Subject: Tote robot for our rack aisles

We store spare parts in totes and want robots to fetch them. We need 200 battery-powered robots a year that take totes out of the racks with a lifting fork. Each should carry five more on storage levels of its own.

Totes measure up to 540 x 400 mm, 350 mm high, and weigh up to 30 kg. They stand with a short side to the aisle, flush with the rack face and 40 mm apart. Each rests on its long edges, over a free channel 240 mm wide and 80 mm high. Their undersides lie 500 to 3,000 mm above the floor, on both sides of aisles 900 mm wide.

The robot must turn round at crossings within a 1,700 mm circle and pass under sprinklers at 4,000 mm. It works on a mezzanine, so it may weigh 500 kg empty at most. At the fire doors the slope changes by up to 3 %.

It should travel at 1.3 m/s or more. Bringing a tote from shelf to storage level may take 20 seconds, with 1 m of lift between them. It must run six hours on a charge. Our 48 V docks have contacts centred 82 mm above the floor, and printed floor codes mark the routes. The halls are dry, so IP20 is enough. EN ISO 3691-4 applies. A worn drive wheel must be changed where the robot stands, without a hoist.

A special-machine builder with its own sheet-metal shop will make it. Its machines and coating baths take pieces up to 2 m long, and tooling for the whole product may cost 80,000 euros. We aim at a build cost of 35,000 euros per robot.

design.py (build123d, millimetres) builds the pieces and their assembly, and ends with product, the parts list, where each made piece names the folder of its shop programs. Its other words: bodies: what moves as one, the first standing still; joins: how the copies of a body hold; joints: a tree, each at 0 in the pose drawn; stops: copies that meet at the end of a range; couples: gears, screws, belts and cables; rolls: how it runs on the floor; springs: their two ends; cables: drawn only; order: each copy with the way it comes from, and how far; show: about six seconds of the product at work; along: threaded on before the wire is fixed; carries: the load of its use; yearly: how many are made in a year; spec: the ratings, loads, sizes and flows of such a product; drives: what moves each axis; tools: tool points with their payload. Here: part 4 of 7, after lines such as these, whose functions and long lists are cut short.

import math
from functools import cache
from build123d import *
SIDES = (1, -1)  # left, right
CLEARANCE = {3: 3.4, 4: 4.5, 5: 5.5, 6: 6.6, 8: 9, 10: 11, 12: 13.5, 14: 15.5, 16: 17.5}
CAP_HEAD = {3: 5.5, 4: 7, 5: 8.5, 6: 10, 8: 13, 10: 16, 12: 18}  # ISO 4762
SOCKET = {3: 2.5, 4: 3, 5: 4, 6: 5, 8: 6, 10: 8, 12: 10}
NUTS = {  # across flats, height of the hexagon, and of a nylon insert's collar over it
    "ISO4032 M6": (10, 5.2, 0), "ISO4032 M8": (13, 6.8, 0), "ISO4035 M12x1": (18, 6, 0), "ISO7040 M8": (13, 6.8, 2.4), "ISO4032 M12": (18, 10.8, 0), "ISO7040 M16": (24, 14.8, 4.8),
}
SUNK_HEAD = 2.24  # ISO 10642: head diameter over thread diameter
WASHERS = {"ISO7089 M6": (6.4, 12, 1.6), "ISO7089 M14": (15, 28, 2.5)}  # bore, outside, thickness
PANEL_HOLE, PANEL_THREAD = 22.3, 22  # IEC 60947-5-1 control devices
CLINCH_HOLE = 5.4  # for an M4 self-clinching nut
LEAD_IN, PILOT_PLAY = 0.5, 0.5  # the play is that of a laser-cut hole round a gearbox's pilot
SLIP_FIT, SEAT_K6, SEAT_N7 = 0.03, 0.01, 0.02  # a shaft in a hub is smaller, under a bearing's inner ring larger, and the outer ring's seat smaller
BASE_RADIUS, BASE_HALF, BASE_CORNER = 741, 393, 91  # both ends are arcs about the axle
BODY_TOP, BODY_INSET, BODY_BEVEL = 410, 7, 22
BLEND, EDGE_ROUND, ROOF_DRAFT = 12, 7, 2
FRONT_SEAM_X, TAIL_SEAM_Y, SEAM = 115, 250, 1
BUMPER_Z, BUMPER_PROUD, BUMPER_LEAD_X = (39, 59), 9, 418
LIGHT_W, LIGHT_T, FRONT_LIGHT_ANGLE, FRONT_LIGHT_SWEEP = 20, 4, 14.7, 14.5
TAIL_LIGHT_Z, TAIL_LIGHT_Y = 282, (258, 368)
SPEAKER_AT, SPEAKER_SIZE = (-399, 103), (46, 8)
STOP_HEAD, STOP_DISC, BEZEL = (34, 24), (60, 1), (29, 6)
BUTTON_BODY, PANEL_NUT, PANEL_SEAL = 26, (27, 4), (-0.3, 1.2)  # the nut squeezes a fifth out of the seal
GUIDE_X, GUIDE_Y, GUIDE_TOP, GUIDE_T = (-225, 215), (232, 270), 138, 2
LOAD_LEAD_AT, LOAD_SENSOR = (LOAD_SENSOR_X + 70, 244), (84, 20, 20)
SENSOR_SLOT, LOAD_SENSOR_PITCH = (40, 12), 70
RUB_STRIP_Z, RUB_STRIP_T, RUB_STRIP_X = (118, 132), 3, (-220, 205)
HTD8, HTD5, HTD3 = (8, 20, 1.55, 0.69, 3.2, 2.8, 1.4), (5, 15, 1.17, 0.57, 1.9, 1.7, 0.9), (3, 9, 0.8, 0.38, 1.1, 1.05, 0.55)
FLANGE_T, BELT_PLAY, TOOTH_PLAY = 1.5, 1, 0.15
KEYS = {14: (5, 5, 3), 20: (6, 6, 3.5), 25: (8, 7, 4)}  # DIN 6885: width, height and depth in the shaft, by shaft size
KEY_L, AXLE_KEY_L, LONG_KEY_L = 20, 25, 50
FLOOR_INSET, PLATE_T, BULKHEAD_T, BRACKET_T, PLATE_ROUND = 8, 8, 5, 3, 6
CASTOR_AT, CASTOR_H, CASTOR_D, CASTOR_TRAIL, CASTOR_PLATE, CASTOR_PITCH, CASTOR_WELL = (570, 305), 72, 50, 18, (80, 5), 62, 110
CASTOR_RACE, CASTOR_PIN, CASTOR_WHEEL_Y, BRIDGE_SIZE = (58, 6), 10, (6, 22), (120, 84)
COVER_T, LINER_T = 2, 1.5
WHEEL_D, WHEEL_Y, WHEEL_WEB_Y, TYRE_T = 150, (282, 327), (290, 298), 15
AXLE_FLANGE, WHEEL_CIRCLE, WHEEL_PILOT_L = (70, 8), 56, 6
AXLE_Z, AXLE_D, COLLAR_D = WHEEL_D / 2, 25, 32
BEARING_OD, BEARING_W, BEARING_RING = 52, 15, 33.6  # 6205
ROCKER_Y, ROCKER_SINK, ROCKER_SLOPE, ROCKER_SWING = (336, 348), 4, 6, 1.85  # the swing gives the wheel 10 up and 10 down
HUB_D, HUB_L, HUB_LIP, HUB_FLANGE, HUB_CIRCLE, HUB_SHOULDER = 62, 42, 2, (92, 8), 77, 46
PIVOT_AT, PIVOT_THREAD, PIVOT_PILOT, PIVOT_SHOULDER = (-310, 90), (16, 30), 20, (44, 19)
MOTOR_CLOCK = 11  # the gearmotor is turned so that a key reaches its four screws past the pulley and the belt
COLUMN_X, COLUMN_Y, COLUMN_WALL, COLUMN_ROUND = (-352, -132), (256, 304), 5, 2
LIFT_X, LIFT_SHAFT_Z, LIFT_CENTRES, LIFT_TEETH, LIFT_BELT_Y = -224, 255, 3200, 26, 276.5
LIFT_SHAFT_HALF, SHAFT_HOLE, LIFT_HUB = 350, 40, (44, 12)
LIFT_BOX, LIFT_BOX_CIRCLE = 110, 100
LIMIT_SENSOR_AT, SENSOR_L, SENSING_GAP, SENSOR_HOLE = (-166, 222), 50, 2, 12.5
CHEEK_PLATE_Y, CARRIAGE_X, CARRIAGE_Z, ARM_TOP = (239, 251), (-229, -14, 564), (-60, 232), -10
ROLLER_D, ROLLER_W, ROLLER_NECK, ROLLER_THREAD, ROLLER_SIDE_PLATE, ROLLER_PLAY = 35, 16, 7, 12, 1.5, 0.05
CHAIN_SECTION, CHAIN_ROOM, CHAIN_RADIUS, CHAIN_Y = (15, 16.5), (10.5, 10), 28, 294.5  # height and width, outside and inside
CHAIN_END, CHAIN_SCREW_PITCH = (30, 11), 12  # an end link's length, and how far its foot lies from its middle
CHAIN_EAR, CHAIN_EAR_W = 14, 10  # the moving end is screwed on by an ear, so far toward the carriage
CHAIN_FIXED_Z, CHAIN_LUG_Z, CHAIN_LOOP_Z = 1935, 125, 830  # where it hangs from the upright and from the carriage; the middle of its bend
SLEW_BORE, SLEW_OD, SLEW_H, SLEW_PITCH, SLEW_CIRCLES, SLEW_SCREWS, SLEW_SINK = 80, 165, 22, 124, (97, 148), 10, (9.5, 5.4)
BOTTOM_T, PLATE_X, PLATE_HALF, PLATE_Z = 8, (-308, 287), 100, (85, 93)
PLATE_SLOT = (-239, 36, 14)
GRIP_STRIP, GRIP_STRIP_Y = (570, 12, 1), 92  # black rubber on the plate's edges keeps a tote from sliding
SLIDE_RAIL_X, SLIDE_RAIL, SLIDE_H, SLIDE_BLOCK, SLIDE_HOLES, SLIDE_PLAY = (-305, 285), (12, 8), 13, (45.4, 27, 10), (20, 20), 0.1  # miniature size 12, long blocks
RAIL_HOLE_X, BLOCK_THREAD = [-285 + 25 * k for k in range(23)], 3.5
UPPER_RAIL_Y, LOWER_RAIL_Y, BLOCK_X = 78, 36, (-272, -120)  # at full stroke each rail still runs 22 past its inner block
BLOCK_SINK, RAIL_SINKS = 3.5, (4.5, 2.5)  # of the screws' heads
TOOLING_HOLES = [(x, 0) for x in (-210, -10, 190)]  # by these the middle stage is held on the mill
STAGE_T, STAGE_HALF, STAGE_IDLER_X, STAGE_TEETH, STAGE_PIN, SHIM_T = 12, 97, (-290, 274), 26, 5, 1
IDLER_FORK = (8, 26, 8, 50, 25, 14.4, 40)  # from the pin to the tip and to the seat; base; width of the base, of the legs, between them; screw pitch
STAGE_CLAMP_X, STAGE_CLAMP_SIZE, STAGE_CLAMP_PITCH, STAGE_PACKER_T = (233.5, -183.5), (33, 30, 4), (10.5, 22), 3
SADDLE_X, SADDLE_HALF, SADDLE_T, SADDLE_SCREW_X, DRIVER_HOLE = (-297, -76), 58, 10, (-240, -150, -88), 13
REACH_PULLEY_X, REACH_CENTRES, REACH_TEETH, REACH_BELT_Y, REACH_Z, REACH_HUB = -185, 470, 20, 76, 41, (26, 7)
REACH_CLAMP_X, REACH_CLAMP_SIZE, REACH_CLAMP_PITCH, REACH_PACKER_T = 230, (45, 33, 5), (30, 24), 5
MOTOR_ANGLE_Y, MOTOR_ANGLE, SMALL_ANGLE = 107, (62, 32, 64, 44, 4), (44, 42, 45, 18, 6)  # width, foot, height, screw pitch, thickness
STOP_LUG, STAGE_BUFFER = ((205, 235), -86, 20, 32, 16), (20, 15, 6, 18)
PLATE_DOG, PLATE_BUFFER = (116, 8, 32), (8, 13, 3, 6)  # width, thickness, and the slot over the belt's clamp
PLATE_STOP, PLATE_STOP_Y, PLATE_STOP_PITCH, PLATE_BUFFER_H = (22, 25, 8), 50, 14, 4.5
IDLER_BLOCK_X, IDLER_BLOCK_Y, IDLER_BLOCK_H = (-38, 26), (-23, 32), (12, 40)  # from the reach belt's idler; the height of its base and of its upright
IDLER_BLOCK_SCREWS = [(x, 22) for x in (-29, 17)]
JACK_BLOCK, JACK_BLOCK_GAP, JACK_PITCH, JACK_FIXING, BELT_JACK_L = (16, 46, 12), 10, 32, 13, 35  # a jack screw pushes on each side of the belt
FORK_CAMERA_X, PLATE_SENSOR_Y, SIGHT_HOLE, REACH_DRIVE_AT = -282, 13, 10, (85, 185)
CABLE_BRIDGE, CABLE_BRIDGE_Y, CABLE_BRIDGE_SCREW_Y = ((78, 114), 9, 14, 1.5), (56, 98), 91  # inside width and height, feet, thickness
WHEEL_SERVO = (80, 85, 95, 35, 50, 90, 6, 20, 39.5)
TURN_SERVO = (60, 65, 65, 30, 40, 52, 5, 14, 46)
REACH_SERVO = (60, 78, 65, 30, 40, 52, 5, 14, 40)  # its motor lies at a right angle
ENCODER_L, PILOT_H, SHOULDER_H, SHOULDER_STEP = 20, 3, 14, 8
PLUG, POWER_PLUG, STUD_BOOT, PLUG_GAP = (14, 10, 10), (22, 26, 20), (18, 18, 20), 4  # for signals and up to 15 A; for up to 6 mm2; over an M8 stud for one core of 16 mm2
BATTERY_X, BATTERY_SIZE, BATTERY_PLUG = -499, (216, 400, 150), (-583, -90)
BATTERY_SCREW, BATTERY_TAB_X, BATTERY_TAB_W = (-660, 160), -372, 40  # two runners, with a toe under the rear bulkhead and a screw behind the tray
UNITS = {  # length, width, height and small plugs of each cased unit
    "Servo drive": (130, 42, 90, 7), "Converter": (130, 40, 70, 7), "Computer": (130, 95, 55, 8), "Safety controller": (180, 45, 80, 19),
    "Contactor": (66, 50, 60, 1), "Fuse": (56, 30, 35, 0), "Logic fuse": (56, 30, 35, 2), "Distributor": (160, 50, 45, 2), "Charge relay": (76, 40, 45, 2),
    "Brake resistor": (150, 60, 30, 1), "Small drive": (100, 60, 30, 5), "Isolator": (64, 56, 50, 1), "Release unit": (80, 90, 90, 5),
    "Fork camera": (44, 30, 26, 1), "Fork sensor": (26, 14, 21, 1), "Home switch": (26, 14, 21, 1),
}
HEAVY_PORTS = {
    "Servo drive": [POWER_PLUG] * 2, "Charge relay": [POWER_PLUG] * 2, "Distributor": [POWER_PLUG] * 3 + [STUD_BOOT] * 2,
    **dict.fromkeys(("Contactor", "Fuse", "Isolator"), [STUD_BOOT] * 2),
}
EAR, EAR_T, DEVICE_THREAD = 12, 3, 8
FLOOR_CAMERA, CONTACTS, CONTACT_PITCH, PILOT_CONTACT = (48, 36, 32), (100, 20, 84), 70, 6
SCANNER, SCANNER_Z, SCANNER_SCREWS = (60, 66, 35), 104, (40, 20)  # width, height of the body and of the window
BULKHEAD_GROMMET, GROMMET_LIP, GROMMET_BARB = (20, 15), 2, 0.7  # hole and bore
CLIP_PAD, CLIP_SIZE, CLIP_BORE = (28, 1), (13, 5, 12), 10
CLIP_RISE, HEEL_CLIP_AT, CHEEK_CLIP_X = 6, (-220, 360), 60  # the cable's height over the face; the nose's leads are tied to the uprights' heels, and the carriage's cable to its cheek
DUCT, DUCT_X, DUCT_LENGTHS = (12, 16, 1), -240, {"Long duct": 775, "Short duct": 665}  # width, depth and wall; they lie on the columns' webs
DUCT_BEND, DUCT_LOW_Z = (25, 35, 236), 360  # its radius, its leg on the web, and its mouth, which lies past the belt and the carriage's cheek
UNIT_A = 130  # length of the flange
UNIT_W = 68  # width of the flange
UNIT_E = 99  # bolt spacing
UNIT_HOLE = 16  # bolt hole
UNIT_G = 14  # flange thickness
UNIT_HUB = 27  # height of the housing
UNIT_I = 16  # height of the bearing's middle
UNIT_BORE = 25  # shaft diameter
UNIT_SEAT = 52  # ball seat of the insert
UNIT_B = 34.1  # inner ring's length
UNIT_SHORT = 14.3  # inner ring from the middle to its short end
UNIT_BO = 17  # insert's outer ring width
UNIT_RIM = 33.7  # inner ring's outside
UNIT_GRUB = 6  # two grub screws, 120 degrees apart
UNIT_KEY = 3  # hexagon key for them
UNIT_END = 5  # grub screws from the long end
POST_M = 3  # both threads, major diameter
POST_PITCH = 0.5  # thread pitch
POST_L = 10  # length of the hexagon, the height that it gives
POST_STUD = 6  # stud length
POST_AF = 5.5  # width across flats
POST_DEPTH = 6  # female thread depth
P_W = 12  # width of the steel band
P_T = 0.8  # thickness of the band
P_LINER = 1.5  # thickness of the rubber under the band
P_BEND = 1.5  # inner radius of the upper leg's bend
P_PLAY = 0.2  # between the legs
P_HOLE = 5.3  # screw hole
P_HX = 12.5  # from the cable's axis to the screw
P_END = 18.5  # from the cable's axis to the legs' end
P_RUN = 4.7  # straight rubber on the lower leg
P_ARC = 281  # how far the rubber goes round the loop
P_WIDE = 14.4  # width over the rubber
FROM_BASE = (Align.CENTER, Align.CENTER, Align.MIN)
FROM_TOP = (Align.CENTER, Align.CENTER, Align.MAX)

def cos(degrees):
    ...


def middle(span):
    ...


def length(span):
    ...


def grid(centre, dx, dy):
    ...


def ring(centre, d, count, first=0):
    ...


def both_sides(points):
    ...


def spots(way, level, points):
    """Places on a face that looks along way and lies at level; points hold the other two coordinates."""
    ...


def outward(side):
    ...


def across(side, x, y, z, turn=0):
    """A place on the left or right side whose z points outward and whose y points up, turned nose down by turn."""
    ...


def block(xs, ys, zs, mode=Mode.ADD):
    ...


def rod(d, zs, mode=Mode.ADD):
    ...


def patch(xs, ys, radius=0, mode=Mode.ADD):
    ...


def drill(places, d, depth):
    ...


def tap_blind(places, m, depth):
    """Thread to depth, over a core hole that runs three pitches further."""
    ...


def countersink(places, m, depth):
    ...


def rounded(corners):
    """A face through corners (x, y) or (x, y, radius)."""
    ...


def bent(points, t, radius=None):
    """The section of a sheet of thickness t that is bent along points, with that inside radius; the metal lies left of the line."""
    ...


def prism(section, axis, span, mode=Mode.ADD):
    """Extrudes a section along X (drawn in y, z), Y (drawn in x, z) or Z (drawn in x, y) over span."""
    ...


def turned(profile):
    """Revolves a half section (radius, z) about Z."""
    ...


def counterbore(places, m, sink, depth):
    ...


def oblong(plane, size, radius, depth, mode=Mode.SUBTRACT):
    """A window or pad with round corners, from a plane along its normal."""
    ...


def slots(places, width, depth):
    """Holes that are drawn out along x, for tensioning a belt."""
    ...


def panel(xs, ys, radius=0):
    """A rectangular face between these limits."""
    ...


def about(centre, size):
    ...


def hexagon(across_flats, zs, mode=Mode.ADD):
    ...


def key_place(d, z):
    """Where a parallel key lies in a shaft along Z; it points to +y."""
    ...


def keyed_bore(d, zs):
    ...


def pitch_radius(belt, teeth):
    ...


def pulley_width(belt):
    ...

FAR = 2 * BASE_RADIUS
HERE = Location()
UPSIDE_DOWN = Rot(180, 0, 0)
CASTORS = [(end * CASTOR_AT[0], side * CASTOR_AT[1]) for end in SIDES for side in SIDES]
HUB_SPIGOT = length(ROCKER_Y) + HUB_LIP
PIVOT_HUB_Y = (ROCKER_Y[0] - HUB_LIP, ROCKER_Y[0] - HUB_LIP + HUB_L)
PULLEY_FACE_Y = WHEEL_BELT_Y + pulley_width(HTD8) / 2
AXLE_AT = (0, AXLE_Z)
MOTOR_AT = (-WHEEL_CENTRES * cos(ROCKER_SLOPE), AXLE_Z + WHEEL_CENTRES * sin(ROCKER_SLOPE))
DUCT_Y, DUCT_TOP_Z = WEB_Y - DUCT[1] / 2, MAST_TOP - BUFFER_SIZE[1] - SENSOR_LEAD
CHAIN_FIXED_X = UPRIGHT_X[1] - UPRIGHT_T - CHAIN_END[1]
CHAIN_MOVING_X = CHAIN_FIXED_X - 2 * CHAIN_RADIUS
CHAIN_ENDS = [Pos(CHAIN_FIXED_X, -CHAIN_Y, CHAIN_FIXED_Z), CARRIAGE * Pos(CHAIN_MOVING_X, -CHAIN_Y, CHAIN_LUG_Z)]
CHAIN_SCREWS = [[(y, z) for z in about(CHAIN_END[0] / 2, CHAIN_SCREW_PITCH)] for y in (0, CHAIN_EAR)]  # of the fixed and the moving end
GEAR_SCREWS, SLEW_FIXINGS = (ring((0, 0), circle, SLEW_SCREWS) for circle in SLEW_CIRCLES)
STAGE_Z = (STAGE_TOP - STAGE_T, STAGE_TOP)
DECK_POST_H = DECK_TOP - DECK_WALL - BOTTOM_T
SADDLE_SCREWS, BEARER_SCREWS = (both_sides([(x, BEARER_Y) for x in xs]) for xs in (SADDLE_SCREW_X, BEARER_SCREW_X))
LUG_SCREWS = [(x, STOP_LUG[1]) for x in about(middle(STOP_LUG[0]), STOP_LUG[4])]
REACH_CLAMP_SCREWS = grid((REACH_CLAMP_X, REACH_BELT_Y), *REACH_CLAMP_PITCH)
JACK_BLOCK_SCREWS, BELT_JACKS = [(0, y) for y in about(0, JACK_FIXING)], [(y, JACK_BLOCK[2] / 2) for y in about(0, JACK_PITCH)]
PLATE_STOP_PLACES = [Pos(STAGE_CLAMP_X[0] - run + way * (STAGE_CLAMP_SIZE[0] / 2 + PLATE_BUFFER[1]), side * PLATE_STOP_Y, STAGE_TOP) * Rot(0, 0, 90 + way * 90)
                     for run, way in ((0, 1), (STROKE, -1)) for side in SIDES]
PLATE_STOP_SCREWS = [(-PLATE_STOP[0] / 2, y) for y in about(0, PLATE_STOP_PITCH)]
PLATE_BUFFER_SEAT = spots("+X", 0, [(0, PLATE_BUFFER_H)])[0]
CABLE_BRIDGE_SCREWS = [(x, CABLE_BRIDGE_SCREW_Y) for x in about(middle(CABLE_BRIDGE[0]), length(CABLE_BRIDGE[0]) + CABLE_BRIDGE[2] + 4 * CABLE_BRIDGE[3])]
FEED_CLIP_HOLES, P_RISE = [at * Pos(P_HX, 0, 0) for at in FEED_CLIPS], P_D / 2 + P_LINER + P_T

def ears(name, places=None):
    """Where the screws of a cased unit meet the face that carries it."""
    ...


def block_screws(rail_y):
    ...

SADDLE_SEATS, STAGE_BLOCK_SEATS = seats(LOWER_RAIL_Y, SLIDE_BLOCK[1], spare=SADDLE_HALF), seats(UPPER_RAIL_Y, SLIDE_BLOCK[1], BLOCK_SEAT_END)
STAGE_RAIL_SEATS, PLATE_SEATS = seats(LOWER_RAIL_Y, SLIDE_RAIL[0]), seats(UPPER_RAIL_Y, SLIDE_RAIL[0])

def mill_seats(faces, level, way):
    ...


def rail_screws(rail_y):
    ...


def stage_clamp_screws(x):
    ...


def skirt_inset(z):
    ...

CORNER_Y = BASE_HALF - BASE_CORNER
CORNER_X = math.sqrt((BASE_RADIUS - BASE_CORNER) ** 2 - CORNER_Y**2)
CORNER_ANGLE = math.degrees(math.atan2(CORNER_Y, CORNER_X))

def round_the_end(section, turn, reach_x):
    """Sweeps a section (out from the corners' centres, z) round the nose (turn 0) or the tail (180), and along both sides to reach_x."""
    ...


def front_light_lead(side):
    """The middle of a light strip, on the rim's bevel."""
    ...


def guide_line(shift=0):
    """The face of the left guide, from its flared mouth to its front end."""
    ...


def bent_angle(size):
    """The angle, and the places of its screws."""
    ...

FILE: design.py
def make_motor_angle():
    centre = (0, REACH_Z - BOTTOM_T)
    with BuildPart() as piece:
        drill(bent_angle(MOTOR_ANGLE), CLEARANCE[6], MOTOR_ANGLE[4])
        drill(spots("+Y", 0, [centre]), REACH_SERVO[4] + PILOT_PLAY, MOTOR_ANGLE[4])
        drill(spots("+Y", 0, ring(centre, REACH_SERVO[5], 4, 45)), CLEARANCE[5], MOTOR_ANGLE[4])
    return piece.part


def make_small_angle():
    """Carries a buffer of the middle stage."""
    with BuildPart() as piece:
        drill(bent_angle(SMALL_ANGLE), CLEARANCE[6], SMALL_ANGLE[4])
        drill(spots("+Y", 0, [(0, REACH_Z - BOTTOM_T)]), 6, SMALL_ANGLE[4])
    return piece.part


IDLER_BLOCK_FACE = -pulley_width(HTD5) / 2 - BELT_PLAY


def make_idler_block():
    """Under the middle of the reach belt's idler. The jack screws push it along its slots to tension the belt, and take the belt's pull."""
    (inner, outer), (base, top) = IDLER_BLOCK_Y, IDLER_BLOCK_H
    with BuildPart() as piece:
        prism(rounded([(inner, 0), (outer, 0), (outer, base), (IDLER_BLOCK_FACE, base), (IDLER_BLOCK_FACE, top), (inner, top)]), "X", IDLER_BLOCK_X)
        slots(spots("+Z", base, IDLER_BLOCK_SCREWS), CLEARANCE[6], base)
        drill(spots("-Y", inner, [(0, REACH_Z - BOTTOM_T)]), 6, IDLER_BLOCK_FACE - inner)
    return piece.part


def make_jack_block():
    run, _, height = JACK_BLOCK
    with BuildPart() as piece:
        Box(*JACK_BLOCK, align=FROM_BASE)
        drill(spots("+X", run / 2, BELT_JACKS), 6, run)
        countersink(spots("+Z", height, JACK_BLOCK_SCREWS), 5, height)
    return piece.part


def make_cable_bridge():
    """Holds the cables down on the bottom plate where they cross under the reach belt."""
    (rear, front), height, foot, t = CABLE_BRIDGE
    with BuildPart() as bridge:
        prism(bent([(rear - t - foot, 0), (rear, 0), (rear, height), (front, height), (front, 0), (front + t + foot, 0)], t), "Y", CABLE_BRIDGE_Y)
        drill(spots("+Z", t, CABLE_BRIDGE_SCREWS), CLEARANCE[4], t)
    return bridge.part


IDLER_FORK_PLACES = [Pos(x, 0, middle(STAGE_Z)) * Rot(0, 0, turn) for x, turn in zip(STAGE_IDLER_X, (180, 0))]


def make_middle_stage(milled=True):
    _, seat, _, width, _, _, pitch = IDLER_FORK
    low, high = STAGE_Z
    with BuildPart() as stage:
        with BuildSketch(Plane.XY.offset(low)):
            patch(SLIDE_RAIL_X, (-STAGE_HALF, STAGE_HALF), PLATE_ROUND)
            for x, way in zip(STAGE_IDLER_X, (-1, 1)):  # each idler's fork sits in a notch
                patch((x - way * (seat + SHIM_T), way * FAR), about(0, width + 2 * COLUMN_ROUND + SEAM), COLUMN_ROUND, Mode.SUBTRACT)
        extrude(amount=STAGE_T)
        counterbore(spots("+Z", high, rail_screws(LOWER_RAIL_Y)), 4, RAIL_SINKS[0], STAGE_T)
        countersink(spots("+Z", high, LUG_SCREWS), 4, STAGE_T)
        countersink(spots("+Z", high, REACH_CLAMP_SCREWS), 3, STAGE_T)
        counterbore(spots("-Z", low, block_screws(UPPER_RAIL_Y)), 3, BLOCK_SINK, STAGE_T)
        drill(spots("+Z", high, SADDLE_SCREWS + [(PLATE_SLOT[0], PLATE_SENSOR_Y)]), DRIVER_HOLE, STAGE_T)
        drill(spots("+Z", high, TOOLING_HOLES), CLEARANCE[6], STAGE_T)
        drill([at * Pos(*spot) for at in PLATE_STOP_PLACES for spot in PLATE_STOP_SCREWS], 4, STAGE_T)
        tap_blind([at * spot for at in IDLER_FORK_PLACES for spot in spots("+X", -seat - SHIM_T, [(y, 0) for y in about(0, pitch)])], 4, 10)
        if milled:
            mill_seats(STAGE_BLOCK_SEATS, high, 1)
            mill_seats(STAGE_RAIL_SEATS, low, -1)
    return stage.part


def idler_fork_outline():
    tip, seat, base, width, legs, gap, _ = IDLER_FORK
    r = COLUMN_ROUND
    half = [(-seat, width / 2), (base - seat, width / 2), (base - seat, legs / 2, r), (tip, legs / 2), (tip, gap / 2), (base - seat, gap / 2, r)]
    return rounded(half + [(x, -y, *r) for x, y, *r in half[::-1]])


def make_idler_fork():
    _, seat, base, _, legs, _, pitch = IDLER_FORK
    with BuildPart() as fork:
        prism(idler_fork_outline(), "Z", about(0, STAGE_T))
        drill(spots("+Y", legs / 2, [(0, 0)]), CLEARANCE[STAGE_PIN], legs / 2)
        drill(spots("-Y", -legs / 2, [(0, 0)]), STAGE_PIN, legs / 2)
        drill(spots("+X", base - seat, [(y, 0) for y in about(0, pitch)]), CLEARANCE[4], base)
    return fork.part


def make_belt_shim():
    """Lies behind an idler's fork; its thickness is chosen to tension the stage belt."""
    _, seat, _, width, _, _, pitch = IDLER_FORK
    with BuildPart() as shim:
        block((-seat - SHIM_T, -seat), about(0, width), about(0, STAGE_T))
        drill(spots("+X", -seat, [(y, 0) for y in about(0, pitch)]), CLEARANCE[4], SHIM_T)
    return shim.part


def make_lifting_plate(milled=True):
    x, *slot = PLATE_SLOT
    top, t = PLATE_Z[1], length(PLATE_Z)
    with BuildPart() as plate:
        prism(panel(PLATE_X, (-PLATE_HALF, PLATE_HALF), PLATE_ROUND), "Z", PLATE_Z)
        oblong(Plane((x, 0, top), x_dir=(0, 1, 0), z_dir=(0, 0, 1)), slot, BRACKET_T, -t)
        counterbore(spots("+Z", top, rail_screws(UPPER_RAIL_Y)), 4, RAIL_SINKS[1], t)
        countersink(spots("+Z", top, stage_clamp_screws(STAGE_CLAMP_X[0])), 3, t)
        if milled:
            mill_seats(PLATE_SEATS, PLATE_Z[0], -1)
    return plate.part


def make_grip_strip():
    with BuildPart() as strip:
        Box(*GRIP_STRIP, align=FROM_BASE)
    return strip.part


def packer(size, t, screws):
    """Lies between a belt's back and the piece that the belt is clamped to."""
    with BuildPart() as piece:
        Box(*size[:2], t, align=FROM_BASE)
        drill(spots("+Z", t, screws), CLEARANCE[3], t)
    return piece.part


def make_stage_packer():
    return packer(STAGE_CLAMP_SIZE, STAGE_PACKER_T, stage_clamp_screws(0))


def make_plate_dog():
    """Hangs under the lifting plate as the packer of its belt clamp; its wings run between the stops, so the plate stays on its rails without the belt."""
    (width, t, slot), run = PLATE_DOG, STAGE_CLAMP_SIZE[0]
    with BuildPart() as dog:
        Box(run, width, t, align=FROM_TOP)
        block(about(0, run), about(0, slot), (-t, -STAGE_PACKER_T), Mode.SUBTRACT)
        drill(spots("+Z", 0, stage_clamp_screws(0)), CLEARANCE[3], STAGE_PACKER_T)
    return dog.part


def make_plate_stop():
    run, width, t = PLATE_STOP
    with BuildPart() as stop:
        block((-run, 0), about(0, width), (0, t))
        countersink(spots("+Z", t, PLATE_STOP_SCREWS), 4, t)
        tap_blind([PLATE_BUFFER_SEAT], PLATE_BUFFER[2], PLATE_BUFFER[3] + 1)
    return stop.part


def make_reach_packer():
    return packer(REACH_CLAMP_SIZE, REACH_PACKER_T, grid((0, 0), *REACH_CLAMP_PITCH))


def make_stop_lug():
    span, _, width, height, pitch = STOP_LUG
    with BuildPart() as lug:
        Box(length(span), width, height, align=FROM_TOP)
        tap_blind(spots("+Z", 0, [(x, 0) for x in about(0, pitch)]), 4, 12)
    return lug.part


# ---------------------------------------------------------------- standard parts


def size_of(designation):
    """The numbers of a size such as M6x20."""
    return [float(number) for number in designation.split()[1].lstrip("M").split("x")]


@cache
def standard_part(designation):
    norm, (m, *rest) = designation.split()[0], size_of(designation)
    reach, socket = rest[0] if rest else 0, SOCKET.get(m, m)
    tip = [(m / 2, m / 10 - reach), (0.4 * m, -reach), (0, -reach)]
    with BuildPart() as part:
        if designation in NUTS:
            flats, height, collar = NUTS[designation]
            hexagon(flats, (0, height))
            rod(0.9 * flats, (0, height + collar))
            rod(m, (0, height + collar), Mode.SUBTRACT)
        elif designation in WASHERS:
            bore, outside, t = WASHERS[designation]
            add(sleeve(outside, bore, (0, t)))
        elif norm == "ISO4762":
            turned([(0, m), (CAP_HEAD[m] / 2 - m / 10, m), (CAP_HEAD[m] / 2, 0.9 * m), (CAP_HEAD[m] / 2, 0), (m / 2, 0), *tip])
            hexagon(socket, (0.45 * m, m), Mode.SUBTRACT)
        elif norm == "TAPPING":
            turned([(0, 0.83 * m), (0.62 * m, 0.83 * m), (0.95 * m, 0.48 * m), (0.95 * m, 0), (m / 2, 0), (m / 2, 0.8 * m - reach), (m / 10, -reach), (0, -reach)])
            hexagon(0.6 * m, (m / 3, m), Mode.SUBTRACT)
        elif norm == "ISO7380":
            turned([(0, 0.55 * m), (0.6 * m, 0.55 * m, m / 2), (0.94 * m, m / 10), (0.94 * m, 0), (m / 2, 0), *tip])
            hexagon(0.6 * m, (m / 5, m), Mode.SUBTRACT)
        elif norm == "ISO10642":
            turned([(0, 0), (SUNK_HEAD * m / 2, 0), (m / 2, (1 - SUNK_HEAD) * m / 2), *tip])
            hexagon(0.65 * m, (-0.4 * m, 0), Mode.SUBTRACT)
        elif norm == "ISO4017":
            turned([(0, 0), (m / 2, 0), *tip])
            hexagon(1.5 * m, (0, 0.625 * m))
        elif norm in ("ISO4026", "ROD"):
            turned([(0, 0), (m / 2, 0), *tip])
            if norm == "ISO4026":
                hexagon(m / 2, (-0.4 * reach, 0), Mode.SUBTRACT)
        elif norm == "CLINCH":
            turned([(m / 2, 2), (3.95, 2), (3.95, 0), (CLINCH_HOLE / 2, 0), (CLINCH_HOLE / 2, -0.9), (m / 2, -0.9)])
        else:  # dowel pins and magnets
            rod(m, (0, reach))
            chamfer(part.edges().filter_by(GeomType.CIRCLE), min(m, reach) / 10)
    return part.part


def sleeve(outside, bore, zs):
    with BuildPart() as piece:
        rod(outside, zs)
        rod(bore, zs, Mode.SUBTRACT)
    return piece.part


def make_bearing_inner_ring():
    return sleeve(BEARING_RING, AXLE_D, (0, BEARING_W))


def make_bearing_outer_ring():
    return sleeve(BEARING_OD, BEARING_RING + 0.4, (0, BEARING_W))


def make_key(run=KEY_L):
    width, height, _ = KEYS[AXLE_D]
    with BuildPart() as key:
        oblong(Plane.XY, (run, width), width, height, Mode.ADD)
    return key.part


def make_axle_key():
    """Form AB: one end is round and one square."""
    width, height, _ = KEYS[AXLE_D]
    with BuildPart() as key:
        add(make_key(AXLE_KEY_L))
        block((0, AXLE_KEY_L / 2), about(0, width), (0, height))
    return key.part


def make_post_standoff():
    up, down = (Align.CENTER, Align.CENTER, Align.MIN), (Align.CENTER, Align.CENTER, Align.MAX)
    with BuildPart() as standoff:
        Cylinder(0.59 * POST_AF, POST_L, align=up)
        chamfer(standoff.edges().filter_by(GeomType.CIRCLE), 0.08 * POST_AF)  # turned ends, which cut the hexagon's corners
        with BuildSketch():
            RegularPolygon(POST_AF / 2, 6, major_radius=False, rotation=30)
        extrude(amount=POST_L, mode=Mode.INTERSECT)
        with Locations((0, 0, POST_L)):
            Cylinder(POST_M / 2, POST_DEPTH, align=down, mode=Mode.SUBTRACT)  # female thread, at its major diameter
        Cylinder(POST_M / 2 - 0.65 * POST_PITCH, 1.5 * POST_PITCH, align=down)  # undercut
        with Locations((0, 0, -1.5 * POST_PITCH)):
            Cylinder(POST_M / 2, POST_STUD - 1.5 * POST_PITCH, align=down)  # stud
        chamfer(standoff.edges().group_by(Axis.Z)[0], 0.6 * POST_PITCH)
    return standoff.part


def make_long_post():
    with BuildPart() as post:
        hexagon(CAP_HEAD[4], (0, DECK_POST_H))
        rod(4, (-BOTTOM_T, 0))
        drill([Pos(0, 0, DECK_POST_H)], 4, 8)
    return post.part


def rubber_buffer(size):
    d, height, m, stud = size
    with BuildPart() as buffer:
        turned([(0, height), (d / 2, height, d / 10), (d / 2, 0), (m / 2, 0), (m / 2, -stud), (0, -stud)])
    return buffer.part


def make_proximity_sensor():
    """With z from its sensing face."""
    with BuildPart() as sensor:
        rod(12, (-SENSOR_L, 0))
    return sensor.part


# ---------------------------------------------------------------- bought wheels, bearings and guides


def make_castor_plate():
    side, t = CASTOR_PLATE
    with BuildPart() as plate:
        oblong(Plane.XY.offset(CASTOR_H), (side, side), PLATE_ROUND, -t, Mode.ADD)
        rod(CASTOR_RACE[0], (CASTOR_H - t - CASTOR_RACE[1], CASTOR_H - t))
        drill(spots("+Z", CASTOR_H, grid((0, 0), CASTOR_PITCH, CASTOR_PITCH)), CLEARANCE[6], t)
        rod(CASTOR_PIN + 0.1, (0, CASTOR_H - t / 2), Mode.SUBTRACT)
    return plate.part


def make_castor_fork():
    race, r = CASTOR_H - CASTOR_PLATE[1] - CASTOR_RACE[1] - 0.05, CASTOR_D / 2
    with BuildPart() as fork:
        rod(CASTOR_RACE[0], (race - CASTOR_RACE[1], race))
        rod(CASTOR_PIN, (race, CASTOR_H - CASTOR_PLATE[1]))
        prism(rounded([(-CASTOR_TRAIL - CASTOR_PIN, race - 1), (-CASTOR_TRAIL - CASTOR_PIN, r / 2, 5), (0, r / 2, 5), (CASTOR_TRAIL, race - 1)]), "Y", about(0, CASTOR_WHEEL_Y[0] * 2 - 0.2))
        drill(spots("+Y", r, [(-CASTOR_TRAIL, r)]), CASTOR_PIN + 0.1, CASTOR_D)
    return fork.part


def make_castor_wheels():
    (near, far), r, pin = CASTOR_WHEEL_Y, CASTOR_D / 2, CASTOR_PIN / 2
    half = [(0, far), (r, far, 2), (r, near, 2), (pin, near)]
    with BuildPart() as wheels:
        turned(half + [(u, -z, *round_) for u, z, *round_ in half[::-1]])
    return wheels.part


def make_drive_wheel():
    """With z from its inner face; it is dished over the hub."""
    r, width, bore = WHEEL_D / 2, length(WHEEL_Y), AXLE_D / 2
    dish, (near, far) = r - TYRE_T - PLATE_T, (y - WHEEL_Y[0] for y in WHEEL_WEB_Y)
    with BuildPart() as wheel:
        turned([(bore, near), (dish, near, 4), (dish, 0), (r, 0, 4), (r, width, 4), (dish, width), (dish, far, 4), (bore, far)])
        drill(spots("+Z", far, ring((0, 0), WHEEL_CIRCLE, 6)), CLEARANCE[6], far - near)
    return wheel.part


def make_unit_housing():
    with BuildPart() as housing:
        with BuildSketch():
            Circle(UNIT_W / 2)
            with Locations((-UNIT_E / 2, 0), (UNIT_E / 2, 0)):
                Circle((UNIT_A - UNIT_E) / 2)
            make_hull()
        extrude(amount=UNIT_G)
        fillet(housing.edges().group_by(Axis.Z)[-1], 1.5)
        with Locations((0, 0, UNIT_G)):
            Cone(UNIT_W / 2 - 2, 0.46 * UNIT_W, UNIT_HUB - UNIT_G, align=(Align.CENTER, Align.CENTER, Align.MIN))
        with Locations(Pos(0, 0, (UNIT_G + UNIT_HUB) / 2 + 1) * Rot(0, 0, -50) * Rot(0, 90, 0)):  # the grease nipple
            Cylinder(3.5, UNIT_W / 2 + 4, align=(Align.CENTER, Align.CENTER, Align.MIN))
            Cylinder(2.2, UNIT_W / 2 + 8, align=(Align.CENTER, Align.CENTER, Align.MIN))
        with Locations((0, 0, UNIT_I)):
            Sphere(UNIT_SEAT / 2 + 0.05, mode=Mode.SUBTRACT)  # the insert swivels in this seat
        with Locations((0, 0, UNIT_I / 2)):
            Box(UNIT_SEAT + 0.1, UNIT_BO + 0.6, UNIT_I, mode=Mode.SUBTRACT)  # the insert goes in here, turned on edge
        Cylinder(0.43 * UNIT_W, 0.7 * UNIT_G, mode=Mode.SUBTRACT)  # the back is hollow
        with Locations((-UNIT_E / 2, 0), (UNIT_E / 2, 0)):
            Cylinder(UNIT_HOLE / 2, 3 * UNIT_G, mode=Mode.SUBTRACT)
    return housing.part


def make_unit_outer_ring():
    with BuildPart() as ring:
        Sphere(UNIT_SEAT / 2)
        Cylinder(UNIT_SEAT, UNIT_BO, mode=Mode.INTERSECT)
        Cylinder(UNIT_RIM / 2 + 0.05, UNIT_BO, mode=Mode.SUBTRACT)
        with Locations((0, 0, -UNIT_BO / 2), (0, 0, UNIT_BO / 2)):
            Cylinder(0.2 * UNIT_RIM + 0.3 * UNIT_SEAT, 2.4, mode=Mode.SUBTRACT)  # the seals lie a little deep
    return Pos(0, 0, UNIT_I) * ring.part


def make_unit_inner_ring():
    with BuildPart() as ring:
        Cylinder(UNIT_RIM / 2, UNIT_B, align=(Align.CENTER, Align.CENTER, Align.MIN))
        chamfer(ring.edges().filter_by(GeomType.CIRCLE), 0.6)
        Cylinder(UNIT_BORE / 2, 3 * UNIT_B, mode=Mode.SUBTRACT)
        for turn in (-100, 20):
            side = Pos(0, 0, UNIT_B - UNIT_END) * Rot(0, 0, turn) * Pos(UNIT_RIM / 2, 0, 0) * Rot(0, 90, 0)
            with Locations(side):
                Cylinder(UNIT_GRUB / 2, 1.6, mode=Mode.SUBTRACT)  # a grub screw, just under the surface
            with BuildSketch(Plane(side)):
                RegularPolygon(UNIT_KEY / math.sqrt(3), 6)
            extrude(amount=-3, mode=Mode.SUBTRACT)
    return Pos(0, 0, UNIT_I - UNIT_SHORT) * ring.part


def make_roller_stud(throw=0):
    """With z from the face that it is screwed into; a key fits either end. The thread of an eccentric one lies off the roller's axis."""
    top, journal, reach = ROLLER_NECK + ROLLER_W, ROLLER_D / 2, length(CHEEK_PLATE_Y)
    with BuildPart() as stud:
        with Locations((0, throw, 0)):
            rod(ROLLER_THREAD, (-reach, 0))
        with BuildSketch(Plane.XY.offset(-reach)) as key, Locations((0, throw)):
            RegularPolygon(SOCKET[8] / 2, 6, major_radius=False)
        extrude(key.sketch, amount=SOCKET[8], mode=Mode.SUBTRACT)
        for span in ((0, ROLLER_NECK - ROLLER_PLAY), (top - ROLLER_SIDE_PLATE, top)):
            rod(journal + 4, span)
        rod(journal, (0, top))
        hexagon(SOCKET[8], (top - SOCKET[8], top), Mode.SUBTRACT)
    return stud.part


def make_roller_ring():
    low, high, bore = ROLLER_NECK, ROLLER_NECK + ROLLER_W, ROLLER_D / 4 + ROLLER_PLAY
    with BuildPart() as roller:
        turned([(bore, low), (ROLLER_D / 2, low, 1), (ROLLER_D / 2, high, 1), (bore, high)])
        drill([Pos(0, 0, high)], 2 * bore + 4, ROLLER_SIDE_PLATE + ROLLER_PLAY)
    return roller.part


def make_slewing_outer_ring():
    with BuildPart() as outer:
        add(sleeve(SLEW_OD, SLEW_PITCH + 0.1, (0, SLEW_H)))
        drill(spots("+Z", SLEW_H, SLEW_FIXINGS), CLEARANCE[5], SLEW_H)
        drill(spots("+Z", SLEW_H, SLEW_FIXINGS), *SLEW_SINK)
    return outer.part


def make_slewing_inner_ring():
    with BuildPart() as inner:
        add(sleeve(SLEW_PITCH, SLEW_BORE, (0, SLEW_H)))
        drill(spots("+Z", SLEW_H, GEAR_SCREWS), 5, SLEW_H)
    return inner.part


def rail_section(play):
    """A miniature rail with a ball groove in each side, with z from its seat."""
    w, h = SLIDE_RAIL[0] / 2 + play, SLIDE_RAIL[1]
    half = [(w, 0), (w, h - 4.5 + play), (w - 1.5, h - 3), (w, h - 1.5 - play), (w, h + play)]
    return rounded(half + [(-y, z) for y, z in half[::-1]])


def make_slide_rail():
    with BuildPart() as rail:
        prism(rail_section(0), "X", SLIDE_RAIL_X)
        drill(spots("-Z", 0, [(x, 0) for x in RAIL_HOLE_X]), 4, SLIDE_RAIL[1])
    return rail.part


def make_slide_block():
    run, width, height = SLIDE_BLOCK
    with BuildPart() as piece:
        block(about(0, run), about(0, width), (SLIDE_H - height, SLIDE_H))
        prism(rail_section(SLIDE_PLAY), "X", about(0, run), Mode.SUBTRACT)
        drill(spots("+Z", SLIDE_H, grid((0, 0), *SLIDE_HOLES)), 3, BLOCK_THREAD)
    return piece.part


# ---------------------------------------------------------------- bought belts and pulleys


def tooth_corners(belt, along, play=0):
    """A tooth of a belt: distance along the pitch line, and depth inside it."""
    _, _, _, land, depth, root, tip = belt
    return [(along - root - play, land + play / 5), (along - tip - play, land + depth + play), (along + tip + play, land + depth + play), (along + root + play, land + play / 5)]

def timing_belt(belt, first, second, centres):
    """Round one pulley at the origin and one on +x."""
    pitch, width, back = belt[:3]
    r1, r2 = pitch_radius(belt, first), pitch_radius(belt, second)
    lean = math.asin((r1 - r2) / centres)
    wrap, run = r1 * (math.pi / 2 + lean), centres * math.cos(lean)
    half = wrap + run + r2 * (math.pi / 2 - lean)

    def at(along, depth):
        way, along = (-1, 2 * half - along) if along > half else (1, along)
        straight = min(max(along - wrap, 0), run)
        turn = math.pi + min(along, wrap) / r1 + max(along - wrap - run, 0) / r2
        r = r1 + (r2 - r1) * straight / run - depth
        return (centres * straight / run + r * math.cos(turn), way * r * math.sin(turn))

    teeth = round(2 * half / pitch)
    marks = [at(along, -back) for along in (-wrap % (2 * half), 0, wrap, wrap + run, half, 2 * half - wrap - run)]
    outside = Wire([Edge.make_three_point_arc(*marks[:3]), Edge.make_line(*marks[2:4]), Edge.make_three_point_arc(*marks[3:]), Edge.make_line(marks[5], marks[0])])
    inside = Wire.make_polygon([at(*corner) for k in range(teeth) for corner in tooth_corners(belt, 2 * half * k / teeth)])
    with BuildPart() as loop:
        extrude(Pos(0, 0, -width / 2) * Face(outside, [inside]), amount=width, dir=(0, 0, 1), clean=False)
    return loop.part


def toothed_rim(belt, teeth):
    """A flanged pulley without its bore, with z from the belt's middle."""
    r, width = pitch_radius(belt, teeth), pulley_width(belt)
    corners = [corner for k in range(teeth) for corner in tooth_corners(belt, k * belt[0], TOOTH_PLAY)]
    extrude(Face(Wire.make_polygon([((r - depth) * math.cos(along / r), (r - depth) * math.sin(along / r)) for along, depth in corners])), amount=width / 2 - FLANGE_T, both=True)
    for side in SIDES:
        rod(2 * (r + belt[2] + FLANGE_T), (side * (width / 2 - FLANGE_T), side * width / 2))


def hub_screw(belt, hub):
    """Where a set screw enters a pulley's hub."""
    return spots("+X", hub[0] / 2, [(0, -(pulley_width(belt) + hub[1]) / 2)])[0]


def timing_pulley(belt, teeth, bore, hub, set_screw=None):
    face = pulley_width(belt) / 2
    with BuildPart() as pulley:
        toothed_rim(belt, teeth)
        rod(hub[0], (-face - hub[1], -face))
        keyed_bore(bore, (-face - hub[1], face))
        if set_screw:
            drill([hub_screw(belt, hub)], set_screw, hub[0] / 2)
    return pulley.part


def idler_rim(belt, teeth, pin):
    with BuildPart() as rim:
        toothed_rim(belt, teeth)
        rod(2 * pin + 0.1, about(0, pulley_width(belt)), Mode.SUBTRACT)
    return rim.part


def clamp_plate(belt, size, m, screws):
    """Its teeth lie at z = 0, in the belt's; its length is along x."""
    run, width, t = size
    count = int(run / belt[0] / 2) + 1
    with BuildPart() as plate:
        Box(run, width, t, align=FROM_TOP)
        for k in range(-count, count + 1):
            groove = [(along, belt[3] + TOOTH_PLAY / 5 - depth) for along, depth in tooth_corners(belt, k * belt[0], TOOTH_PLAY / 3)]
            prism(rounded([(groove[0][0], 1), *groove, (groove[-1][0], 1)]), "Y", about(0, belt[1] + BELT_PLAY), Mode.SUBTRACT)
        drill(spots("+Z", 0, screws), m, t)
    return plate.part


# ---------------------------------------------------------------- bought servo gearmotors, with z from the gearbox's face


def plug(ports):
    """A port is a place and the size of the plug that stands on it."""
    for at, size in ports:
        with Locations(at):
            Box(*size, align=FROM_BASE)


def servo_gearbox(servo):
    frame, gear_l, _, _, pilot, circle, m, shaft, _ = servo
    with BuildPart() as box:
        oblong(Plane.XY, (frame, frame), frame / 8, -gear_l / 4, Mode.ADD)
        rod(frame - 2, (-gear_l, 0))
        oblong(Plane.XY.offset(-gear_l), (frame, frame), frame / 8, gear_l / 4, Mode.ADD)
        rod(pilot - SLIP_FIT, (0, PILOT_H))
        rod(shaft + SHOULDER_STEP + 0.1, (-SHOULDER_H, PILOT_H), Mode.SUBTRACT)
        drill(spots("+Z", 0, ring((0, 0), circle, 4, 45)), m, 2 * m + 2)
    return box.part


def make_reach_gearbox():
    """A planetary stage behind the face, and a bevel box whose side takes the motor."""
    frame, gear_l = REACH_SERVO[:2]
    with BuildPart() as box:
        add(servo_gearbox(REACH_SERVO))
        block(about(0, frame), about(0, frame), (-gear_l, frame - gear_l))
    return box.part


def servo_output(servo):
    """The output shaft, with the key that it comes with and a tapped centre."""
    shaft, reach = servo[7:]
    width, height, _ = KEYS[shaft]
    with BuildPart() as output:
        rod(shaft + SHOULDER_STEP, (0.1 - SHOULDER_H, SHOULDER_H))
        rod(shaft - SLIP_FIT, (0, reach))
        oblong(Plane(key_place(shaft, SHOULDER_H + 2 + KEY_L / 2)), (KEY_L, width), width, height, Mode.ADD)
        drill([Pos(0, 0, reach)], 6 if servo is WHEEL_SERVO else 5, 14)
    return output.part


def servo_ports(servo):
    """The power plug, and the plug of the encoder and brake."""
    frame, gear_l, motor_l, brake_l = servo[:4]
    power = POWER_PLUG if frame > TURN_SERVO[0] else PLUG
    return list(zip(spots("+Y", frame / 2, [(0, power[0] - gear_l - motor_l), (0, -ENCODER_L / 2 - gear_l - motor_l - brake_l)]), (power, PLUG)))


def servo_motor(servo):
    frame, gear_l, motor_l, _ = servo[:4]
    with BuildPart() as motor:
        oblong(Plane.XY.offset(-gear_l), (frame, frame), frame / 5, -motor_l, Mode.ADD)
        plug(servo_ports(servo)[:1])
    return motor.part


def servo_tail(servo):
    """The brake and the encoder behind it."""
    frame, gear_l, motor_l, brake_l = servo[:4]
    with BuildPart() as tail:
        oblong(Plane.XY.offset(-gear_l - motor_l), (frame, frame), frame / 3, -brake_l - ENCODER_L, Mode.ADD)
        plug(servo_ports(servo)[1:])
    return tail.part


def make_lift_gearbox():
    with BuildPart() as box:
        oblong(Plane.XY.offset(-LIFT_BOX / 2), (LIFT_BOX, LIFT_BOX), BLEND, LIFT_BOX, Mode.ADD)
        rod(LIFT_HUB[0] + 0.1, about(0, LIFT_BOX), Mode.SUBTRACT)
        drill(spots("+Z", LIFT_BOX / 2, ring((0, 0), LIFT_BOX_CIRCLE, 4, 45)), 8, 16)
    return box.part


LIFT_COLLAR_SCREW = spots("+X", LIFT_HUB[0] / 2, [(0, -(LIFT_BOX + LIFT_HUB[1]) / 2)])[0]


def make_lift_output():
    span = (-LIFT_BOX / 2 - LIFT_HUB[1], LIFT_BOX / 2)
    with BuildPart() as hollow:
        rod(LIFT_HUB[0], span)
        keyed_bore(AXLE_D, span)
        drill([LIFT_COLLAR_SCREW], 6, LIFT_HUB[0] / 2)
    return hollow.part


# ---------------------------------------------------------------- bought electrics


def unit_ports(name):
    """A unit's ports, the heavy ones first: on top, where the small ones may stand in two rows, or along one side of a low unit."""
    run, width, height, count = UNITS[name]
    heavy = HEAVY_PORTS.get(name, [])
    rows = 1 if sum(size[0] + PLUG_GAP for size in heavy + [PLUG] * count) <= run + PLUG_GAP else 2
    columns = [[size] for size in heavy] + [[PLUG] * min(rows, count - k) for k in range(0, count, rows)]
    ports, x = [], -sum(sizes[0][0] + PLUG_GAP for sizes in columns) / 2
    for sizes in columns:
        step = sizes[0][0] + PLUG_GAP
        for size, y in zip(sizes, about(0, width / 2) if len(sizes) > 1 else [0]):
            at = spots("+Z", height, [(x + step / 2, y)]) if height > 30 else spots("-Y", -width / 2, [(x + step / 2, height / 2)])
            ports.append((at[0], size))
        x += step
    return ports


def cased_unit(name):
    run, width, height, _ = UNITS[name]
    with BuildPart() as unit:
        oblong(Plane.XY, (run, width), EAR_T / 2, height, Mode.ADD)
        Box(run + 2 * EAR, min(width, 2 * EAR), EAR_T, align=FROM_BASE)
        drill(ears(name, [Pos(0, 0, EAR_T)]), CLEARANCE[4], EAR_T)
        plug(unit_ports(name))
        if name == "Isolator":  # its handle
            block(about(0, run * 0.8), (-width / 2 - ENCODER_L, 0), about(height / 2, EAR))
        if name == "Fork camera":  # its lens
            with Locations(*spots("+Y", width / 2, [(0, height / 2)])):
                Cylinder(height / 3, EAR_T, align=FROM_BASE)
    return unit.part


BATTERY_PORTS = list(zip(spots("+Z", BATTERY_SIZE[2], grid((BATTERY_PLUG[0] - BATTERY_X, BATTERY_PLUG[1]), 28, 28)), (STUD_BOOT, STUD_BOOT, PLUG, POWER_PLUG)))
BATTERY_PLUS, BATTERY_MINUS, BATTERY_DATA, BATTERY_CHARGE = BATTERY_PORTS


def make_battery():
    with BuildPart() as battery:
        oblong(Plane.XY, BATTERY_SIZE[:2], PLATE_ROUND, BATTERY_SIZE[2], Mode.ADD)
        for x, y in both_sides([(BATTERY_SCREW[0] - BATTERY_X, BATTERY_SCREW[1])]):
            block((x - EAR, BATTERY_TAB_X - BATTERY_X), about(y, BATTERY_TAB_W), (0, EAR_T))
            drill(spots("+Z", EAR_T, [(x, y)]), CLEARANCE[6], EAR_T)
        plug(BATTERY_PORTS)
    return battery.part


SCANNER_PORT = spots("-Y", 0, [(SCANNER[0] / 2, -PLUG[1] / 2)])[0], PLUG


def make_scanner():
    """From the foot of its back; it looks along +x."""
    width, body, window = SCANNER
    with BuildPart() as scanner:
        prism(panel((0, width), about(0, width), PLATE_ROUND), "Z", (0, body))
        with Locations((width / 2, 0, body)):
            Cone(width / 2 - PLATE_T, width / 2 - COVER_T, window, align=FROM_BASE)
        drill(spots("-X", 0, [(y, SCANNER_SCREWS[1]) for y in about(0, SCANNER_SCREWS[0])]), 4, DEVICE_THREAD)
        plug([SCANNER_PORT])
    return scanner.part


CONTACTS_PORT = spots("+Y", CONTACTS[0] / 2, [(CONTACTS[2] / 3, 0)])[0], POWER_PLUG


def make_charging_contacts():
    width, height, reach = CONTACTS
    with BuildPart() as contacts:
        block((0, reach - COVER_T), about(0, width), about(0, height))
        for side in SIDES:
            block((0, reach), (side * PLATE_T, side * (width / 2 - COVER_T)), about(0, height - 2 * COVER_T))
        block((0, reach), about(0, PILOT_CONTACT), about(0, height - 2 * COVER_T))
        drill(spots("-X", 0, [(y, 0) for y in about(0, CONTACT_PITCH)]), 4, DEVICE_THREAD)
        plug([CONTACTS_PORT])
    return contacts.part


FLOOR_CAMERA_PORT = spots("-Z", -FLOOR_CAMERA[1], [((PLUG[0] - FLOOR_CAMERA[0]) / 2, 0)])[0], PLUG


def make_floor_camera():
    width, height, pitch = FLOOR_CAMERA
    with BuildPart() as camera:
        oblong(Plane.XY, (width, width), PLATE_ROUND, -height, Mode.ADD)
        rod(width / 3, (-height - PLATE_T, 0))
        drill(spots("+Z", 0, [(x, 0) for x in about(0, pitch)]), 3, DEVICE_THREAD)
        plug([FLOOR_CAMERA_PORT])
    return camera.part


LOAD_SENSOR_PORT = spots("+X", LOAD_SENSOR[0] / 2, [(LOAD_SENSOR[1] / 2, 0)])[0], PLUG


def make_load_sensor():
    """From the middle of its face, which lies on the back of a guide."""
    run, depth, height = LOAD_SENSOR
    with BuildPart() as sensor:
        block(about(0, run), (0, depth), about(0, height))
        drill(spots("-Y", 0, [(x, 0) for x in about(0, LOAD_SENSOR_PITCH)]), 3, DEVICE_THREAD)
        plug([LOAD_SENSOR_PORT])
    return sensor.part


def panel_device(head):
    """A device for a 22.3 hole, with z from the face that its bezel lies on."""
    thread = PANEL_THREAD / 2
    turned([*head, (thread, 0), (thread, -BUTTON_BODY / 2), (thread - 1, -BUTTON_BODY / 2), (thread - 1, -BUTTON_BODY), (0, -BUTTON_BODY)])


def make_stop_button():
    (d, height), bezel = STOP_HEAD, BEZEL[0] / 2
    with BuildPart() as button:
        panel_device([(0, height), (d / 2, height, height / 3), (d / 2, height / 2), (d / 4, height / 2), (d / 4, BEZEL[1]), (bezel, BEZEL[1], 2), (bezel, 0)])
    return button.part


def make_start_button():
    r, height = BEZEL[0] / 2, BEZEL[1]
    with BuildPart() as button:
        panel_device([(0, height + 2), (r - 4, height + 2, 1), (r - 4, height), (r, height, 2), (r, 0)])
    return button.part


def make_key_switch():
    r, height = BEZEL[0] / 2, BEZEL[1]
    with BuildPart() as switch:
        panel_device([(0, 2 * height), (r - 4, 2 * height, 1), (r - 4, height), (r, height, 2), (r, 0)])
        prism(panel(about(0, r + 4), (height, 5 * height), 4), "Y", about(0, 3))
    return switch.part


def make_charging_socket():
    r, height = BEZEL[0] / 2, BEZEL[1]
    with BuildPart() as inlet:
        panel_device([(0, height), (r, height, 2), (r, 0)])
        drill(spots("+Z", height, ring((0, 0), r / 2, 2)), 4, BUTTON_BODY / 2)
    return inlet.part


def make_speaker():
    d, height = SPEAKER_SIZE
    with BuildPart() as speaker:
        panel_device([(0, height), (d / 2, height, 3), (d / 2, 0)])
        drill(spots("+Z", height, [(0, 0), *ring((0, 0), d / 3, 6), *ring((0, 0), 2 * d / 3, 12)]), 3, 2)
    return speaker.part


def make_bumper():
    """A rubber safety edge round one half of the base; the two meet beside the drive axle, so that the flanks are guarded too."""
    (low, high), r = BUMPER_Z, BUMPER_PROUD * 0.7
    section = [(BASE_CORNER - skirt_inset(low), low), (BASE_CORNER + BUMPER_PROUD, low, r), (BASE_CORNER + BUMPER_PROUD, high, r), (BASE_CORNER - skirt_inset(high), high)]
    with BuildPart() as bumper:
        round_the_end(rounded(section), 0, SEAM / 2)
    return bumper.part


def light_section():
    """Out from the face that it is bonded to, and across it."""
    low, high = about(0, LIGHT_W)
    return rounded([(0, low), (LIGHT_T, low, LIGHT_T * 0.7), (LIGHT_T, high, LIGHT_T * 0.7), (0, high)])


def make_front_light():
    lead = front_light_lead(0).position
    with BuildPart() as light:
        revolve(Rot(0, 0, -FRONT_LIGHT_SWEEP / 2) * Pos(lead) * Rot(0, -45, 0) * (Plane.XZ * light_section()), axis=Axis.Z, revolution_arc=FRONT_LIGHT_SWEEP)
    return light.part


def make_tail_light():
    """For the right rear corner, as if that lay at the left front."""
    radius, corner = BASE_RADIUS - BODY_INSET, BASE_CORNER - BODY_INSET
    first, last = math.degrees(math.asin(TAIL_LIGHT_Y[0] / radius)), math.degrees(math.asin((TAIL_LIGHT_Y[1] - CORNER_Y) / corner))
    section = Rot(0, 0, CORNER_ANGLE) * Pos(radius, 0, 0) * (Plane.XZ * light_section())
    with BuildPart() as light:
        revolve(section, axis=-Axis.Z, revolution_arc=CORNER_ANGLE - first)
        revolve(section, axis=Axis((CORNER_X, CORNER_Y, 0), (0, 0, 1)), revolution_arc=last - CORNER_ANGLE)
    return light.part


def grommet(size, t):
    """With z from the face of a panel of thickness t; its cone is pushed through the hole."""
    hole, bore, lip = size[0] / 2, size[1] / 2, GROMMET_LIP
    rim, r = hole + lip, 0.4 * lip
    with BuildPart() as piece:
        turned([(bore, lip, r), (rim, lip, r), (rim, 0), (hole, 0), (hole, -t), (hole + GROMMET_BARB, -t), (hole - GROMMET_BARB, -t - 2 * lip), (bore, -t - 2 * lip)])
    return piece.part


def make_cable_clip():
    """A tie mount with its closed tie, with z from the face that it sticks to; the cables run along y."""
    width, run, height = CLIP_SIZE
    with BuildPart() as clip:
        oblong(Plane.XY, (CLIP_PAD[0], CLIP_PAD[0]), COLUMN_ROUND, CLIP_PAD[1], Mode.ADD)
        prism(rounded([(-width / 2, 0), (width / 2, 0), (width / 2, height, width / 3), (-width / 2, height, width / 3)]), "Y", about(0, run))
        drill(spots("+Y", run / 2, [(0, CLIP_RISE)]), CLIP_BORE, run)
    return clip.part


def duct_section():
    width, depth, wall = DUCT
    with BuildSketch() as section:
        Rectangle(width, depth)
        Rectangle(width - 2 * wall, depth - 2 * wall, mode=Mode.SUBTRACT)
    return section.sketch


def cable_duct(name):
    with BuildPart() as duct:
        prism(duct_section(), "Z", (0, DUCT_LENGTHS[name]))
    return duct.part


def make_duct_bend():
    """About its corner; one leg rises along the web, and the other runs to -y between the belt's runs."""
    radius, leg, mouth = DUCT_BEND
    with BuildPart() as bend:
        prism(duct_section(), "Z", (radius, radius + leg))
        revolve(Pos(0, 0, radius) * duct_section(), axis=Axis((0, -radius, radius), (-1, 0, 0)), revolution_arc=90)
        prism(duct_section(), "Y", (mouth - DUCT_Y, -radius))
    return bend.part


def make_feed_clip_band():
    """With z from the face that it is screwed to; the cable runs along y."""
    r, b = P_RISE - P_T / 2, P_BEND + P_T / 2  # to the middle of the band: the loop, the upper leg's bend
    upper = 1.5 * P_T + P_PLAY
    fall = math.degrees(math.asin((P_RISE - upper - b) / (r + b)))
    knee = (r + b) * cos(fall)
    with BuildPart() as band:
        with BuildLine(Plane.XZ) as path:
            Line((P_END, P_T / 2), (0, P_T / 2))
            CenterArc((0, P_RISE), r, -90, -270 - fall)
            CenterArc((knee, upper + b), b, 180 - fall, 90 + fall)
            Line((knee, upper), (P_END, upper))
        with BuildSketch(Plane(origin=(P_END, 0, P_T / 2), x_dir=(0, 1, 0), z_dir=(-1, 0, 0))):
            Rectangle(P_W, P_T)
        sweep(path=path.line)
        drill([Pos(P_HX, 0, P_RISE)], P_HOLE, P_RISE)
        fillet(band.edges().filter_by(Axis.Z).group_by(Axis.X)[-1], 0.4 * P_W)
    return band.part


def make_feed_clip_liner():
    with BuildPart() as liner:
        with BuildSketch(Plane.YZ) as channel:  # it grips the band's edges
            patch(about(0, P_WIDE), (-P_T, P_T + P_LINER))
            patch(about(0, P_W + P_PLAY / 2), about(P_T / 2, P_T + P_PLAY / 2), mode=Mode.SUBTRACT)
            patch(about(0, P_W - 4), (-P_LINER, P_PLAY / 2), mode=Mode.SUBTRACT)
        extrude(amount=P_RUN)
        revolve(channel.sketch, axis=Axis((0, 0, P_RISE), (0, 1, 0)), revolution_arc=P_ARC)
        split(bisect_by=Plane.XY)  # the screw presses the lips flat on the face below
    return liner.part


def make_energy_chain():
    def band(section, mode):
        (height, width), loop = section, (middle((CHAIN_MOVING_X, CHAIN_FIXED_X)), CHAIN_LOOP_Z)
        with BuildSketch() as outline:
            with Locations(loop):
                Circle(CHAIN_RADIUS + height / 2)
                Circle(CHAIN_RADIUS - height / 2, mode=Mode.SUBTRACT)
            patch((-FAR, FAR), (CHAIN_LOOP_Z, FAR), mode=Mode.SUBTRACT)
            for end in CHAIN_ENDS:
                patch(about(end.position.X, height), (CHAIN_LOOP_Z, end.position.Z))
        return outline.sketch, "Y", about(-CHAIN_Y, width), mode

    with BuildPart() as chain:
        prism(*band(CHAIN_SECTION, Mode.ADD))
        prism(*band(CHAIN_ROOM, Mode.SUBTRACT))
    return chain.part


def make_chain_end(moving=False):
    """With z from where the chain hangs on it; the cables are tied to it."""
    (height, width), (run, foot) = CHAIN_SECTION, CHAIN_END
    with BuildPart() as end:
        block((-height / 2, foot), about(0, width), (0, run))
        if moving:
            block((0, foot), (0, CHAIN_EAR + CHAIN_EAR_W / 2), (0, run))
        block(about(0, CHAIN_ROOM[0]), about(0, CHAIN_ROOM[1]), (0, run), Mode.SUBTRACT)
        drill(spots("+X", foot, CHAIN_SCREWS[moving]), 3, foot)
    return end.part


def make_rub_strip():
    with BuildPart() as strip:
        prism(bent(guide_line()[::-1], RUB_STRIP_T, GUIDE_T), "Z", about(0, length(RUB_STRIP_Z)))
        block(RUB_STRIP_X, (0, FAR), (-FAR, FAR), Mode.INTERSECT)
    return strip.part


# ---------------------------------------------------------------- where every copy lies; of a pair, the left one comes first


def pair(make):
    """The places that make(side) gives, left and then right."""
    return [at for side in SIDES for at in make(side)]


def on_side(side, y, points, facing=1):
    """Places on a face of the left or right side, looking outward (1) or inward (-1)."""
    return spots(outward(side * facing), side * y, points)


def on_axle(side, y, at=AXLE_AT, facing=1):
    """A place on an axis of a wheel drive, turned as its belt slopes."""
    return across(side * facing, at[0], facing * y, at[1], ROCKER_SLOPE)


def lifted(places, by):
    return [at * Pos(0, 0, by) for at in places]


def within(frame, places):
    return [frame * at for at in places]


def flipped(side):
    """Turns a piece that is drawn for the left side, and is even about z = 0, over to the right."""
    return HERE if side > 0 else UPSIDE_DOWN


AXLE_HUBS = [across(side, 0, ROCKER_Y[0], AXLE_Z) for side in SIDES]
PIVOT_HUBS = [across(-side, PIVOT_AT[0], -ROCKER_Y[1], PIVOT_AT[1]) for side in SIDES]
WHEEL_MOTORS = [across(side, MOTOR_AT[0], ROCKER_Y[0], MOTOR_AT[1], -MOTOR_CLOCK) for side in SIDES]
BEARINGS = [hub * Pos(0, 0, z) for hubs in zip(AXLE_HUBS, PIVOT_HUBS) for hub in hubs for z in (HUB_SPIGOT - HUB_L, HUB_SPIGOT - BEARING_W)]
END_WASHERS = pair(lambda side: [on_axle(side, PULLEY_FACE_Y), on_axle(side, PULLEY_FACE_Y, MOTOR_AT), on_axle(side, PIVOT_HUB_Y[1], PIVOT_AT)])
CASTOR_PLACES = [Pos(*at, 0) for at in CASTORS]
LIFT_PHASE = 180 / LIFT_TEETH  # the pulleys' grooves face the belts' teeth
LIFT_GEARBOX, LIFT_AXIS = (across(1, LIFT_X, 0, LIFT_SHAFT_Z, turn) for turn in (0, LIFT_PHASE))
